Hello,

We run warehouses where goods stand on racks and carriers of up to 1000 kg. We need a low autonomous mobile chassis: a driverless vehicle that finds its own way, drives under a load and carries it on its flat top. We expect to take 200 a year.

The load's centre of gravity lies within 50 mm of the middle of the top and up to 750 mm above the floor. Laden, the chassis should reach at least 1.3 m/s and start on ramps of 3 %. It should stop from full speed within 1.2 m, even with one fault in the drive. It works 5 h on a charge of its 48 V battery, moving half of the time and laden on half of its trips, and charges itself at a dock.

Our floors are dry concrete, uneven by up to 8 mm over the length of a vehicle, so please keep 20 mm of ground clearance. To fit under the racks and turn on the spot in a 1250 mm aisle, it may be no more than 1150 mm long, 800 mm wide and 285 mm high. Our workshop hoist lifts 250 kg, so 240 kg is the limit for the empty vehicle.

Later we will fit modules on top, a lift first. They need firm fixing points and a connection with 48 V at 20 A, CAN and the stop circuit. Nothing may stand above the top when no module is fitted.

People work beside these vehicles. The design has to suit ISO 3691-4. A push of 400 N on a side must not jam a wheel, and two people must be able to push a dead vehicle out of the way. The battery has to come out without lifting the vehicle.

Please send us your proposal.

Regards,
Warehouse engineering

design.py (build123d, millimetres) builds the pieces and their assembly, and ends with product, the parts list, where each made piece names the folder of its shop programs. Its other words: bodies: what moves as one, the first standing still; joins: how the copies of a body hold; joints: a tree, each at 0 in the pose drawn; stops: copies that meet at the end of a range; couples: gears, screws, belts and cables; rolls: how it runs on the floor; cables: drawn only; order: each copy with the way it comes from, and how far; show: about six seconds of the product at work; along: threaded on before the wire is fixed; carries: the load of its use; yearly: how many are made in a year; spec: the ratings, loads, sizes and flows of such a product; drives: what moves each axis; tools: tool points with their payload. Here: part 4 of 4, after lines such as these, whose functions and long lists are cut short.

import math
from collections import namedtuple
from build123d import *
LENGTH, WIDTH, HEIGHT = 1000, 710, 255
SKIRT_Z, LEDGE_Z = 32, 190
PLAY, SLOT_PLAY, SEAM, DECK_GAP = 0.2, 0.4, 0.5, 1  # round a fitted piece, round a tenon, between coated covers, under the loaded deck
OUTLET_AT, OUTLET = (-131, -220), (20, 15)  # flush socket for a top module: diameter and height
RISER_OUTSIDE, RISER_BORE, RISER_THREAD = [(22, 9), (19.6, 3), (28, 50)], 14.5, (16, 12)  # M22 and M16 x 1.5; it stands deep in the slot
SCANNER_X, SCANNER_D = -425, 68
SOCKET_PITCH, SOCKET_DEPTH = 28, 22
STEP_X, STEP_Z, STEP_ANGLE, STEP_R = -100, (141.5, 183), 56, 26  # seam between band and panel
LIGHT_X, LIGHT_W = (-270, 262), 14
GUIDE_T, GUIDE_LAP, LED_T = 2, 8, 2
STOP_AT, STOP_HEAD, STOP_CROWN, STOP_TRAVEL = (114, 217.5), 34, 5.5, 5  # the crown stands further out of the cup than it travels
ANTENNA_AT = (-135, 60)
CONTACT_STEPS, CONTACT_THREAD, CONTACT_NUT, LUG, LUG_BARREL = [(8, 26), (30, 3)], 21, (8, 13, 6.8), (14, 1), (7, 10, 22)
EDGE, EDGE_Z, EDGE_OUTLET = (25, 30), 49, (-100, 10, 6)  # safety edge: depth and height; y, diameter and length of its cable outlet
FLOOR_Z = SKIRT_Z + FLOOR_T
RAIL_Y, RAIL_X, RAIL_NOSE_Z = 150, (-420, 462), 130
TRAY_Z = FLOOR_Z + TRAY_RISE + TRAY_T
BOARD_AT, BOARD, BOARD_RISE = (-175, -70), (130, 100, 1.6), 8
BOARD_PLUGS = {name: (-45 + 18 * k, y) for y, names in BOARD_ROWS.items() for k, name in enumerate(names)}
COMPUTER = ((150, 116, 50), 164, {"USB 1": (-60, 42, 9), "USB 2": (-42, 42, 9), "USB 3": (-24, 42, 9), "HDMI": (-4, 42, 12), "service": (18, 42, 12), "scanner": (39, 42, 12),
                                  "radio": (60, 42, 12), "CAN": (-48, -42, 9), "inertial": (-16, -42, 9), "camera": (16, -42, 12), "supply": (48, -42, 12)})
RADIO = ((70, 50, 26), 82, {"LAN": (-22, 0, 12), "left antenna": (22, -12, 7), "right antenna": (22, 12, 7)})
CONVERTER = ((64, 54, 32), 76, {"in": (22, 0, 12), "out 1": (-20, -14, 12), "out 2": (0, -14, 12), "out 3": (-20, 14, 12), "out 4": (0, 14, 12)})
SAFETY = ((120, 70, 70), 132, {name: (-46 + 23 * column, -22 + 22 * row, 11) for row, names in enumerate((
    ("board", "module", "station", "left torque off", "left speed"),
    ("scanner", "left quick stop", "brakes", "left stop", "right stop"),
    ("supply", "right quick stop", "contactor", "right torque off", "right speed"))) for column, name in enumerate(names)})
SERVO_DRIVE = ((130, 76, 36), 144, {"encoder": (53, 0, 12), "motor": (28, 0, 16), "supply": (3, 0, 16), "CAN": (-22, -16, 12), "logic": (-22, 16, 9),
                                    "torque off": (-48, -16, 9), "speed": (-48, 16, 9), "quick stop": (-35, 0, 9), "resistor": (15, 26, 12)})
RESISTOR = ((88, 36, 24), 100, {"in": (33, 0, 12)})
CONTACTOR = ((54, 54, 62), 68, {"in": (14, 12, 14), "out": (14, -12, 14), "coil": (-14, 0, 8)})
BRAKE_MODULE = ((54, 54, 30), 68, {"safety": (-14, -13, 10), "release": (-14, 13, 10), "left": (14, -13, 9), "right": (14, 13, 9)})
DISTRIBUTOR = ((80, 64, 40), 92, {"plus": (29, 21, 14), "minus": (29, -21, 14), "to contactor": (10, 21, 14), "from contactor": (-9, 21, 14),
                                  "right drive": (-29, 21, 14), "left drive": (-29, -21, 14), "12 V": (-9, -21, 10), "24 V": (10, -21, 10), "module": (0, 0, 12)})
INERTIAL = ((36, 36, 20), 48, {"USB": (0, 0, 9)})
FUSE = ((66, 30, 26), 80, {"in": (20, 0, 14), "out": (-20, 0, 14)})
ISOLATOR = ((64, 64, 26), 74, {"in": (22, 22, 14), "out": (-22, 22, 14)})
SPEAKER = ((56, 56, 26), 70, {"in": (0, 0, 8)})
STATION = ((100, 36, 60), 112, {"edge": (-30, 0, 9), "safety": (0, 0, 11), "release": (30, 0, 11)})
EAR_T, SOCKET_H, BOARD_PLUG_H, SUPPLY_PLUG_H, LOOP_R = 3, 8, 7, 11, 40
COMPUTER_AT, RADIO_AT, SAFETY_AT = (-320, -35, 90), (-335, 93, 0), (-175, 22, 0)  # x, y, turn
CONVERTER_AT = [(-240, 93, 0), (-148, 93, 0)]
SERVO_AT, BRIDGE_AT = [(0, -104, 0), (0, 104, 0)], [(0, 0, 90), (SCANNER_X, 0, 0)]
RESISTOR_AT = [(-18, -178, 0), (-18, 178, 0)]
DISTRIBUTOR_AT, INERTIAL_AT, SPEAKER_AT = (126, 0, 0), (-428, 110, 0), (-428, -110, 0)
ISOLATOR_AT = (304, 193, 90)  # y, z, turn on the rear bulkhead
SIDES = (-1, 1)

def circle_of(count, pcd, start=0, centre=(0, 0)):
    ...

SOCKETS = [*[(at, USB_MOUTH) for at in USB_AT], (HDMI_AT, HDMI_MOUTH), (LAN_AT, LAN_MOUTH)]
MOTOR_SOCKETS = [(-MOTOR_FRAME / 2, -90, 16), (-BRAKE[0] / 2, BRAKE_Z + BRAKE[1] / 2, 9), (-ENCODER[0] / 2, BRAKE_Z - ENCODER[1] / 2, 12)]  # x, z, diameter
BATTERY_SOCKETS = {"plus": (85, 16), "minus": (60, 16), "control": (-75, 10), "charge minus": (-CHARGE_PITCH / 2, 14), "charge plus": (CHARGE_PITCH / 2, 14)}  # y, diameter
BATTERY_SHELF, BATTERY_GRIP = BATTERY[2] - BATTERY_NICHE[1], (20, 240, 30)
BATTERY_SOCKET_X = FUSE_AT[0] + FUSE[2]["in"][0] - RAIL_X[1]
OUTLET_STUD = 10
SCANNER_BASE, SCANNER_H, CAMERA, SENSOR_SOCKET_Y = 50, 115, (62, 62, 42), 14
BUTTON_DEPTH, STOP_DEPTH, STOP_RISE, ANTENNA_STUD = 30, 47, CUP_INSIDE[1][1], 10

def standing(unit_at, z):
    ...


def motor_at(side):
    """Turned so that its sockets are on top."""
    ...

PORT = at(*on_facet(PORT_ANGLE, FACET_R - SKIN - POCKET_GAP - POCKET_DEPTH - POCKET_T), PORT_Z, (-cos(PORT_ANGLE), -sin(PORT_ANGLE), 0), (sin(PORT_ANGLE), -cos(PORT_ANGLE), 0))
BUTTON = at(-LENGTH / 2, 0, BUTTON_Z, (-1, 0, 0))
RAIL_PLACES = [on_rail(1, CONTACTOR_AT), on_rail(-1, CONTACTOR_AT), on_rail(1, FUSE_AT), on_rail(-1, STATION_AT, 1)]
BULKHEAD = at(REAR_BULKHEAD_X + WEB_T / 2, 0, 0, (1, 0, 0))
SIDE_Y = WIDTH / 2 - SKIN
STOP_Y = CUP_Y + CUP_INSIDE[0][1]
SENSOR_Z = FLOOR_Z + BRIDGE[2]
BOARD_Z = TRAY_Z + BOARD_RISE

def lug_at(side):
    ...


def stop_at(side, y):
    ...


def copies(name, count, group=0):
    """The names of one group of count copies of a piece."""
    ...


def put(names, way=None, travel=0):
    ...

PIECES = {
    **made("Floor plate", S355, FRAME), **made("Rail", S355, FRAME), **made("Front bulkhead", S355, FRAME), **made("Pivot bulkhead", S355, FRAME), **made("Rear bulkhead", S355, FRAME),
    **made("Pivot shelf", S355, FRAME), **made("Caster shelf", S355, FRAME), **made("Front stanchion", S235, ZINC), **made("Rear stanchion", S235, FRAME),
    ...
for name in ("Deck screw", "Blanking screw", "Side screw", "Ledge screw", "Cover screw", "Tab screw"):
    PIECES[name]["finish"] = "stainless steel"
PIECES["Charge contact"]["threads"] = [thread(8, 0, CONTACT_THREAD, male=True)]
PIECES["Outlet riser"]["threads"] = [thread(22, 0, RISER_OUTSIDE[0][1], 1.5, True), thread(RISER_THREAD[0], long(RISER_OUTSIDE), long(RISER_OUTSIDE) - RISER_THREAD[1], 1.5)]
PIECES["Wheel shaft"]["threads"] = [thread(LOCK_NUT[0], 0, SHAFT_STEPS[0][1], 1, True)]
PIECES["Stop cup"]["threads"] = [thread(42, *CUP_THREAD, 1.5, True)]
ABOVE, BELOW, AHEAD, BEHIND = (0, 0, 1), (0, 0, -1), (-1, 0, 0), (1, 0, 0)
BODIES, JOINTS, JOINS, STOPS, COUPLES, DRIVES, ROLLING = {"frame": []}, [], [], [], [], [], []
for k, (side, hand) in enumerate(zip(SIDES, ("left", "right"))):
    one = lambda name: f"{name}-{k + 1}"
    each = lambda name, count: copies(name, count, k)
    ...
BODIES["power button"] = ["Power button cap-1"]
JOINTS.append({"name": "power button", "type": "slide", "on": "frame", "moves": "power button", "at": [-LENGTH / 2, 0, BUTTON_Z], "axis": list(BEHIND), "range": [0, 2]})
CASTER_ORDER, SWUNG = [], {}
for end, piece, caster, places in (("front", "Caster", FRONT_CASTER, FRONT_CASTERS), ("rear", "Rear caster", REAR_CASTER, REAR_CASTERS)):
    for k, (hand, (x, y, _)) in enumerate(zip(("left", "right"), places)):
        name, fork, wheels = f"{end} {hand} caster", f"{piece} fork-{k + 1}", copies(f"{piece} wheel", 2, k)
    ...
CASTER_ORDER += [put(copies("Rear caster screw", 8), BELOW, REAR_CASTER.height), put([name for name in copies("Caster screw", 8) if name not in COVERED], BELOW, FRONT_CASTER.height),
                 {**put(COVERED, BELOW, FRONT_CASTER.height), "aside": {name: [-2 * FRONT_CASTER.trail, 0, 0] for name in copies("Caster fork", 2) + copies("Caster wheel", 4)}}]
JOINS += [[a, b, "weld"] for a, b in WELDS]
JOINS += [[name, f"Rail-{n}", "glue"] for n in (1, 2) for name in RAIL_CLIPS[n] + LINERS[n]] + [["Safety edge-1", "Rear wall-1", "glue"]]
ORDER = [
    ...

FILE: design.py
    put("Deck-1", ABOVE, 20), put(copies("Deck screw", 12) + copies("Blanking screw", 12), ABOVE, 20),
    *CASTER_ORDER, put(copies("Tab screw", 4), BELOW, 15),
]


# ================================================================ harness
def terminal(place, point, way=ABOVE, body="frame"):
    """Where a lead ends on a placed piece: its body, the socket's mouth, and the way in which the lead leaves it."""
    mouth = (place * Pos(*point)).position
    return body, mouth, (place * Pos(*point) * Pos(*way)).position - mouth


def unit_terminals(name, unit, place):
    return {f"{name} {socket}": terminal(place, (x, y, unit[0][2] + SOCKET_H)) for socket, (x, y, _) in unit[2].items()}


TERMINALS = {
    **unit_terminals("computer", COMPUTER, standing(COMPUTER_AT, TRAY_Z)), **unit_terminals("radio", RADIO, standing(RADIO_AT, TRAY_Z)),
    **unit_terminals("12 V", CONVERTER, standing(CONVERTER_AT[0], TRAY_Z)), **unit_terminals("24 V", CONVERTER, standing(CONVERTER_AT[1], TRAY_Z)),
    **unit_terminals("safety", SAFETY, standing(SAFETY_AT, TRAY_Z)), **unit_terminals("block", DISTRIBUTOR, standing(DISTRIBUTOR_AT, FLOOR_Z)),
    **unit_terminals("inertial", INERTIAL, standing(INERTIAL_AT, FLOOR_Z)), **unit_terminals("speaker", SPEAKER, standing(SPEAKER_AT, FLOOR_Z)),
    **unit_terminals("contactor", CONTACTOR, RAIL_PLACES[0]), **unit_terminals("brakes", BRAKE_MODULE, RAIL_PLACES[1]), **unit_terminals("fuse", FUSE, RAIL_PLACES[2]),
    **unit_terminals("station", STATION, RAIL_PLACES[3]), **unit_terminals("isolator", ISOLATOR, BULKHEAD * standing(ISOLATOR_AT, 0)),
    **{f"battery {name}": terminal(Pos(RAIL_X[1], 0, FLOOR_Z), (BATTERY_SOCKET_X, y, BATTERY_SHELF + SOCKET_H)) for name, (y, _) in BATTERY_SOCKETS.items()},
    **{f"board {name}": terminal(Pos(*BOARD_AT, BOARD_Z), (x, y, BOARD[2] + (SUPPLY_PLUG_H if name == "supply" else BOARD_PLUG_H))) for name, (x, y) in BOARD_PLUGS.items()},
    **{f"module {name}": terminal(Pos(*OUTLET_AT, HEIGHT - OUTLET[1]), (x, y, -OUTLET_STUD), BELOW) for name, (x, y) in zip(("supply", "CAN", "stop"), circle_of(3, RISER_BORE / 2, 90))},
    "safety edge": terminal(Pos(LENGTH / 2, EDGE_OUTLET[0], EDGE_Z), (-EDGE_OUTLET[2], 0, 0), AHEAD),
    **{f"port {name}": terminal(PORT * Pos(x, y, 5 - SOCKET_DEPTH), (0, math.copysign(mouth[1] / 2 + 2, y), 0), (0, math.copysign(1, y), 0))
       for name, ((x, y), mouth) in zip(("USB 1", "USB 2", "USB 3", "HDMI", "service"), SOCKETS)},
    "power button": terminal(BUTTON, (0, 0, -BUTTON_DEPTH), BELOW),
}
for side, hand, place, resistor_at in zip(SIDES, ("left", "right"), SERVO_AT, RESISTOR_AT):
    TERMINALS |= {
        **unit_terminals(f"{hand} drive", SERVO_DRIVE, standing(place, FLOOR_Z)), **unit_terminals(f"{hand} resistor", RESISTOR, standing(resistor_at, FLOOR_Z)),
        **{f"{hand} {name}": terminal(motor_at(side), (x - SOCKET_H, 0, z), AHEAD, f"{hand} rocker") for name, (x, z, _) in zip(("motor", "brake", "encoder"), MOTOR_SOCKETS)},
        f"{hand} stop": terminal(stop_at(side, STOP_Y), (0, 0, -STOP_DEPTH), BELOW),
        f"{hand} light": terminal(Pos(0, side * (SIDE_Y - GUIDE_T - LED_T)), (0, 0, STEP_Z[1] - LIGHT_W / 2), (0, -side, 0)),  # the strip is fed at its middle
        f"{hand} antenna": terminal(Pos(ANTENNA_AT[0], side * ANTENNA_AT[1]), (0, 0, LEDGE_Z - ANTENNA_STUD), BELOW),
        f"contact {'minus' if side < 0 else 'plus'}": terminal(lug_at(side), (LUG_BARREL[2], 0, LUG_BARREL[0] / 2 + PLAY), BEHIND),
        f"scanner {'LAN' if side < 0 else 'fields'}": terminal(Pos(SCANNER_X, 0, SENSOR_Z), (SCANNER_D / 2 + SOCKET_H, side * SENSOR_SOCKET_Y, SCANNER_BASE / 2), BEHIND),
        f"camera {'LAN' if side < 0 else 'supply'}": terminal(Pos(0, 0, SENSOR_Z), (0, side * SENSOR_SOCKET_Y, CAMERA[2] + SOCKET_H)),
    }


def cable(d, colour, start, out, corners, into, end):
    """A lead from socket to socket round these corners; to a motor it stands in a free bow, which gives with the rocker."""
    (_, first, leaves), (body, last, arrives) = TERMINALS[start], TERMINALS[end]
    points = [first, first + leaves * out, *map(Vector, corners), last + arrives * into, last]
    through = [("frame", first, leaves)]
    for before, corner, after in zip(points, points[1:], points[2:]):
        way_in, way_out, loop = (corner - before).normalized(), (after - corner).normalized(), after is last and body != "frame"
        reach = (LOOP_R if loop else 3 * d + 1) * math.tan(math.radians(way_in.get_angle(way_out) / 2))
        through += [("frame", corner - way_in * reach, way_in), (body if loop else "frame", corner + way_out * reach, way_out)]
    through.append((body, last, -arrives))
    return {"d": d, "finish": f"{colour} rubber", "through": [[on, [round(v, 2) for v in point], [round(v, 3) for v in way]] for on, point, way in through]}


# Leads that run side by side are tied into looms; ties and plug bodies are not drawn
# diameter, colour, first socket, straight length out of it, corners, straight length into the last socket, last socket
LEADS = [
    # 48 V battery circuit, 10 mm2
    (7, "red", "battery plus", 51, [], 31, "fuse in"),
    (7, "red", "fuse out", 27, [(300, 85, 215)], 34, "isolator in"),
    (7, "red", "isolator out", 38, [(304, 210, 171), (304, 176, 196), (304, 140, 196), (155, 140, 196)], 110, "block plus"),
    (7, "black", "battery minus", 60, [(326, 60, 196), (326, 132, 196), (163, 132, 196), (163, 5, 196)], 110, "block minus"),
    (7, "red", "block to contactor", 101, [], 55, "contactor in"),
    (7, "red", "contactor out", 29, [(95, 47, 163)], 77, "block from contactor"),
    # charging, 6 mm2
    (5, "red", "contact plus", 47, [], 32, "battery charge plus"),
    (5, "black", "contact minus", 47, [], 32, "battery charge minus"),
    # drives, motors and top module, 2.5 mm2 a core
    (8, "black", "block left drive", 30, [], 34, "left drive supply"),
    (8, "black", "block right drive", 30, [], 34, "right drive supply"),
    (7, "black", "block module", 35, [(-90, -136, 121), (-90, -136, 166), (-164, -136, 166), (-164, -170, 156)], 74, "module supply"),
    (9, "orange", "left drive motor", 114, [], 30, "left motor"),
    (9, "orange", "right drive motor", 114, [], 30, "right motor"),
    # brake resistors, two cores of 2.5 mm2
    (7, "orange", "left drive resistor", 22, [(18, -111, 104)], 48, "left resistor in"),
    (7, "orange", "right drive resistor", 36, [], 48, "right resistor in"),
    # encoders and brakes
    (6, "green", "left drive encoder", 108, [(70, -83, 190)], 32, "left encoder"),
    (6, "green", "right drive encoder", 109, [], 33, "right encoder"),
    (5, "grey", "brakes left", 21, [(2, -87, 202), (13, -93, 202)], 38, "left brake"),
    (5, "grey", "brakes right", 22, [(-18, -86, 222), (-18, 35, 222), (83, 35, 222)], 59, "right brake"),
    # 12 V and 24 V, two cores of 0.75 mm2; 0.33 mm2 to the drives' logic
    (5, "black", "block 12 V", 28, [(14, 86, 114), (-198, 86, 114)], 21, "12 V in"),
    (5, "black", "block 24 V", 38, [(20, 93, 124)], 31, "24 V in"),
    (5, "black", "12 V out 1", 39, [], 21, "computer supply"),
    (5, "black", "12 V out 2", 28, [(0, 79, 121), (0, 79, 199)], 24, "camera supply"),
    (5, "black", "24 V out 1", 18, [(-168, 44, 161)], 30, "safety supply"),
    (5, "black", "24 V out 2", 21, [(-110, 79, 114), (-110, -18, 114)], 40, "board supply"),
    (4, "black", "24 V out 3", 18, [(-154, 120, 111)], 29, "right drive logic"),
    (4, "black", "24 V out 4", 23, [(-22, 107, 116), (-22, 88, 105)], 23, "left drive logic"),
    # safety circuit; the edge's lead is long enough to lay the rear cover down
    (5, "yellow", "left stop", 23, [(80, -246, 228), (26, -246, 218), (26, -133, 218), (-62, -133, 218), (-62, -46, 218), (-62, -46, 153)], 22, "safety left stop"),
    (5, "yellow", "right stop", 22, [(83, 247, 228), (25, 247, 219), (25, 134, 219), (-67, 134, 219), (-67, 134, 152), (-67, 22, 152)], 21, "safety right stop"),
    (5, "yellow", "module stop", 83, [(-170, -221, 162), (-170, 0, 162)], 15, "safety module"),
    (5, "yellow", "scanner fields", 125, [(-244, 14, 152)], 21, "safety scanner"),
    (4, "yellow", "safety edge", 28, [(466, -218, 49), (440, -240, 49)], 18, "station edge"),
    (5, "yellow", "station safety", 21, [(416, -243, 199), (334, -139, 199), (146, -139, 199), (140, -139, 225), (-74, -139, 225), (-74, -139, 152)], 21, "safety station"),
    (5, "yellow", "station release", 27, [(406, -249, 190), (406, -226, 193), (326, -136, 193), (142, -136, 193), (135, -136, 218), (18, -136, 218), (18, -87, 218), (18, -87, 162)], 21, "brakes release"),
    (5, "yellow", "safety brakes", 22, [(-46, -76, 153)], 32, "brakes safety"),
    (4, "yellow", "safety contactor", 24, [(-70, 44, 155)], 32, "contactor coil"),
    (4, "yellow", "safety left quick stop", 14, [(-170, 8, 145)], 26, "left drive quick stop"),
    (4, "yellow", "safety right quick stop", 19, [(-190, 65, 142), (-120, 109, 104)], 14, "right drive quick stop"),
    (4, "yellow", "safety left torque off", 19, [(-48, -81, 150), (-48, -81, 105)], 23, "left drive torque off"),
    (4, "yellow", "safety right torque off", 18, [(-126, 61, 149), (-126, 61, 109), (-126, 88, 109)], 27, "right drive torque off"),
    (4, "yellow", "safety left speed", 18, [(-48, 0, 149)], 17, "left drive speed"),
    (4, "yellow", "safety right speed", 18, [(-71, 44, 149), (-71, 98, 149), (-71, 98, 111)], 29, "right drive speed"),
    (4, "yellow", "safety board", 18, [(-181, -38, 149), (-181, -38, 113), (-148, -38, 113)], 43, "board safety"),
    # CAN; every core in a signal plug of the IO board is 0.33 mm2 or less
    (4, "purple", "computer CAN", 24, [(-278, -33, 135)], 65, "board CAN computer"),
    (4, "purple", "board CAN left drive", 31, [], 18, "left drive CAN"),
    (4, "purple", "board CAN right drive", 30, [(-168, -39, 100), (-22, -39, 100)], 18, "right drive CAN"),
    (4, "purple", "module CAN", 67, [(-166, -221, 167), (-166, -107, 167)], 97, "board CAN module"),
    (5, "purple", "battery control", 63, [(435, -133, 199), (145, -133, 199), (138, -133, 224), (-63, -133, 224), (-63, -33, 224), (-63, -33, 144)], 74, "board battery"),
    # Ethernet, USB, HDMI and antennas; the leads to the nose are long enough to draw it off
    (5, "blue", "computer scanner", 21, [], 21, "scanner LAN"),
    (5, "blue", "computer camera", 33, [(-36, -19, 144), (-36, -19, 196)], 21, "camera LAN"),
    (5, "blue", "computer radio", 21, [(-362, 74, 132)], 45, "radio LAN"),
    (5, "blue", "computer service", 67, [(-357, -38, 178), (-357, -288, 178)], 52, "port service"),
    (4, "grey", "computer USB 1", 67, [(-362, -242, 178), (-442, -242, 178)], 47, "port USB 1"),
    (4, "grey", "computer USB 2", 55, [(-442, -77, 166), (-442, -77, 80)], 25, "port USB 2"),
    (4, "grey", "computer USB 3", 72, [(-362, -247, 183)], 52, "port USB 3"),
    (4, "grey", "computer HDMI", 35, [(-418, -39, 146), (-418, -159, 146), (-418, -159, 86)], 19, "port HDMI"),
    (4, "grey", "computer inertial", 18, [(-367, -51, 129), (-367, 110, 129)], 63, "inertial USB"),
    (3, "black", "radio left antenna", 65, [(-224, 81, 152), (-224, -60, 152)], 28, "left antenna"),
    (3, "black", "radio right antenna", 44, [(-135, 105, 131)], 49, "right antenna"),
    # button, speaker and lights
    (4, "grey", "board button", 48, [(-148, -112, 117), (-383, -112, 117), (-383, -112, 90)], 87, "power button"),
    (4, "grey", "board sounder", 23, [(-218, -114, 93), (-412, -114, 93)], 21, "speaker in"),
    (4, "grey", "left light", 78, [(20, -271, 219), (20, -139, 219), (-67, -139, 219), (-67, -112, 219), (-67, -112, 147)], 77, "board left light"),
    (4, "grey", "right light", 20, [(19, 329, 220), (19, 139, 220), (-68, 139, 220), (-68, -107, 220), (-68, -107, 142)], 72, "board right light"),
]

RUN, CREEP = 1500, 120

SHOW = [
    {"move": {"power button": 2}, "seconds": 0.2}, {"move": {"power button": 0}, "seconds": 0.2}, {"light": True, "seconds": 0.3},
    {"move": {"roll": RUN}, "seconds": 3.2},
    {"move": {"roll": RUN - CREEP, **SWUNG}, "seconds": 1.8},
    {"move": {"left stop button": STOP_TRAVEL}, "seconds": 0.3},
]

product = {
    "name": "Autonomous mobile chassis, 1000 kg",
    "yearly": 200,
    "pieces": PIECES,
    "bodies": BODIES,
    "joins": JOINS,
    "joints": JOINTS,
    "stops": STOPS,
    "couples": COUPLES,
    "drives": DRIVES,
    "rolls": {"along": [-1, 0, 0], "wheels": ROLLING},
    "tools": [{"on": "Deck-1", "at": [0, 0, HEIGHT], "payload_kg": 1000}],
    "carries": [{"on": ["Deck-1"], "newtons": 9810}],
    # Rails
    #   48 V, 80 A fuse: battery > main fuse > isolator > distribution block; 10 mm2. The rear contacts charge it at 20 A through the pack's own switch.
    #     The power button closes the pack's on/off input ("battery control"), and the IO board's relay holds it until the computer has shut down: off, no rail is live.
    #   48 V switched, 100 A: block > contactor > block > both servo drives (20 A rated, 60 A for 3 s, 30 A slow fuse each) and the module socket (20 A fuse); 2.5 mm2.
    #   24 V, 5 A: converter > IO board (0.7 A with lights and speaker), safety controller (1.7 A with scanner, contactor coil and brakes) and both drives' logic (0.2 A each).
    #   12 V, 5 A: converter > computer (2.5 A; it feeds the radio over Ethernet and the inertial unit over USB) and floor camera (0.4 A).
    #   5 V, 0.5 A: made on the IO board for its controller and CAN transceiver.
    # Loads and inputs
    #   Each motor: its servo drive, by "drive motor". Each encoder: the same drive, by "drive encoder", which hands its signal on to the safety controller ("speed").
    #   Each brake, 24 V 0.5 A: the brake module ("brakes left", "brakes right"), which the safety controller feeds and switches ("safety brakes").
    #     To push a dead robot, the rescue station's key is held over: it opens both brakes from its 24 V inlet ("station release").
    #   Both stop buttons and the top module's ("stop", two contacts each), the scanner's fields, the safety edge and the reset button ("station safety"): inputs of the safety controller.
    #     It picks the scanner's field by the speed, and holds the robot to 0.1 m/s backward, where the safety edge guards the whole width and both corners.
    #     The corners are held to the same speed in a turn on the spot, unless the scanner has just seen 0.5 m clear on both sides.
    #   A stop opens each drive's own "quick stop" input, wired from the safety controller: both ramp down at 1.5 m/s2, with no help from CAN, the computer or the IO board.
    #     The safety controller watches both ramps on two channels ("speed"). At standstill, or as soon as a wheel runs 0.1 m/s over its ramp or a drive's signal fails,
    #     it takes the torque off ("torque off"), lets the brakes fall and opens the contactor ("contactor coil"); no timer is waited for.
    #     A stop takes 0.8 m, and 1.05 m with a failed ramp. At full speed the scanner's field is 1.9 m long, enough for a failed ramp on a floor of friction 0.3.
    #   Each brake resistor, 25 A at 56 V: its drive's chopper ("drive resistor"). Together they take a whole stop (2.1 kW at first, 1.4 kJ) if the pack refuses it.
    #   Scanner, floor camera, radio, inertial unit and service sockets: ports of the computer. Drives, battery and top module: "CAN".
    #   Power button, both light strips and speaker: plugs of the IO board. There is no fan: the drives cool into the floor plate.
    "cables": [cable(*lead) for lead in LEADS],
    "order": ORDER,
    "show": SHOW,
    "spec": {"size": [LENGTH + EDGE[0], WIDTH, HEIGHT], "grams": 205000, "volts": 48, "run_hours": 5},
}
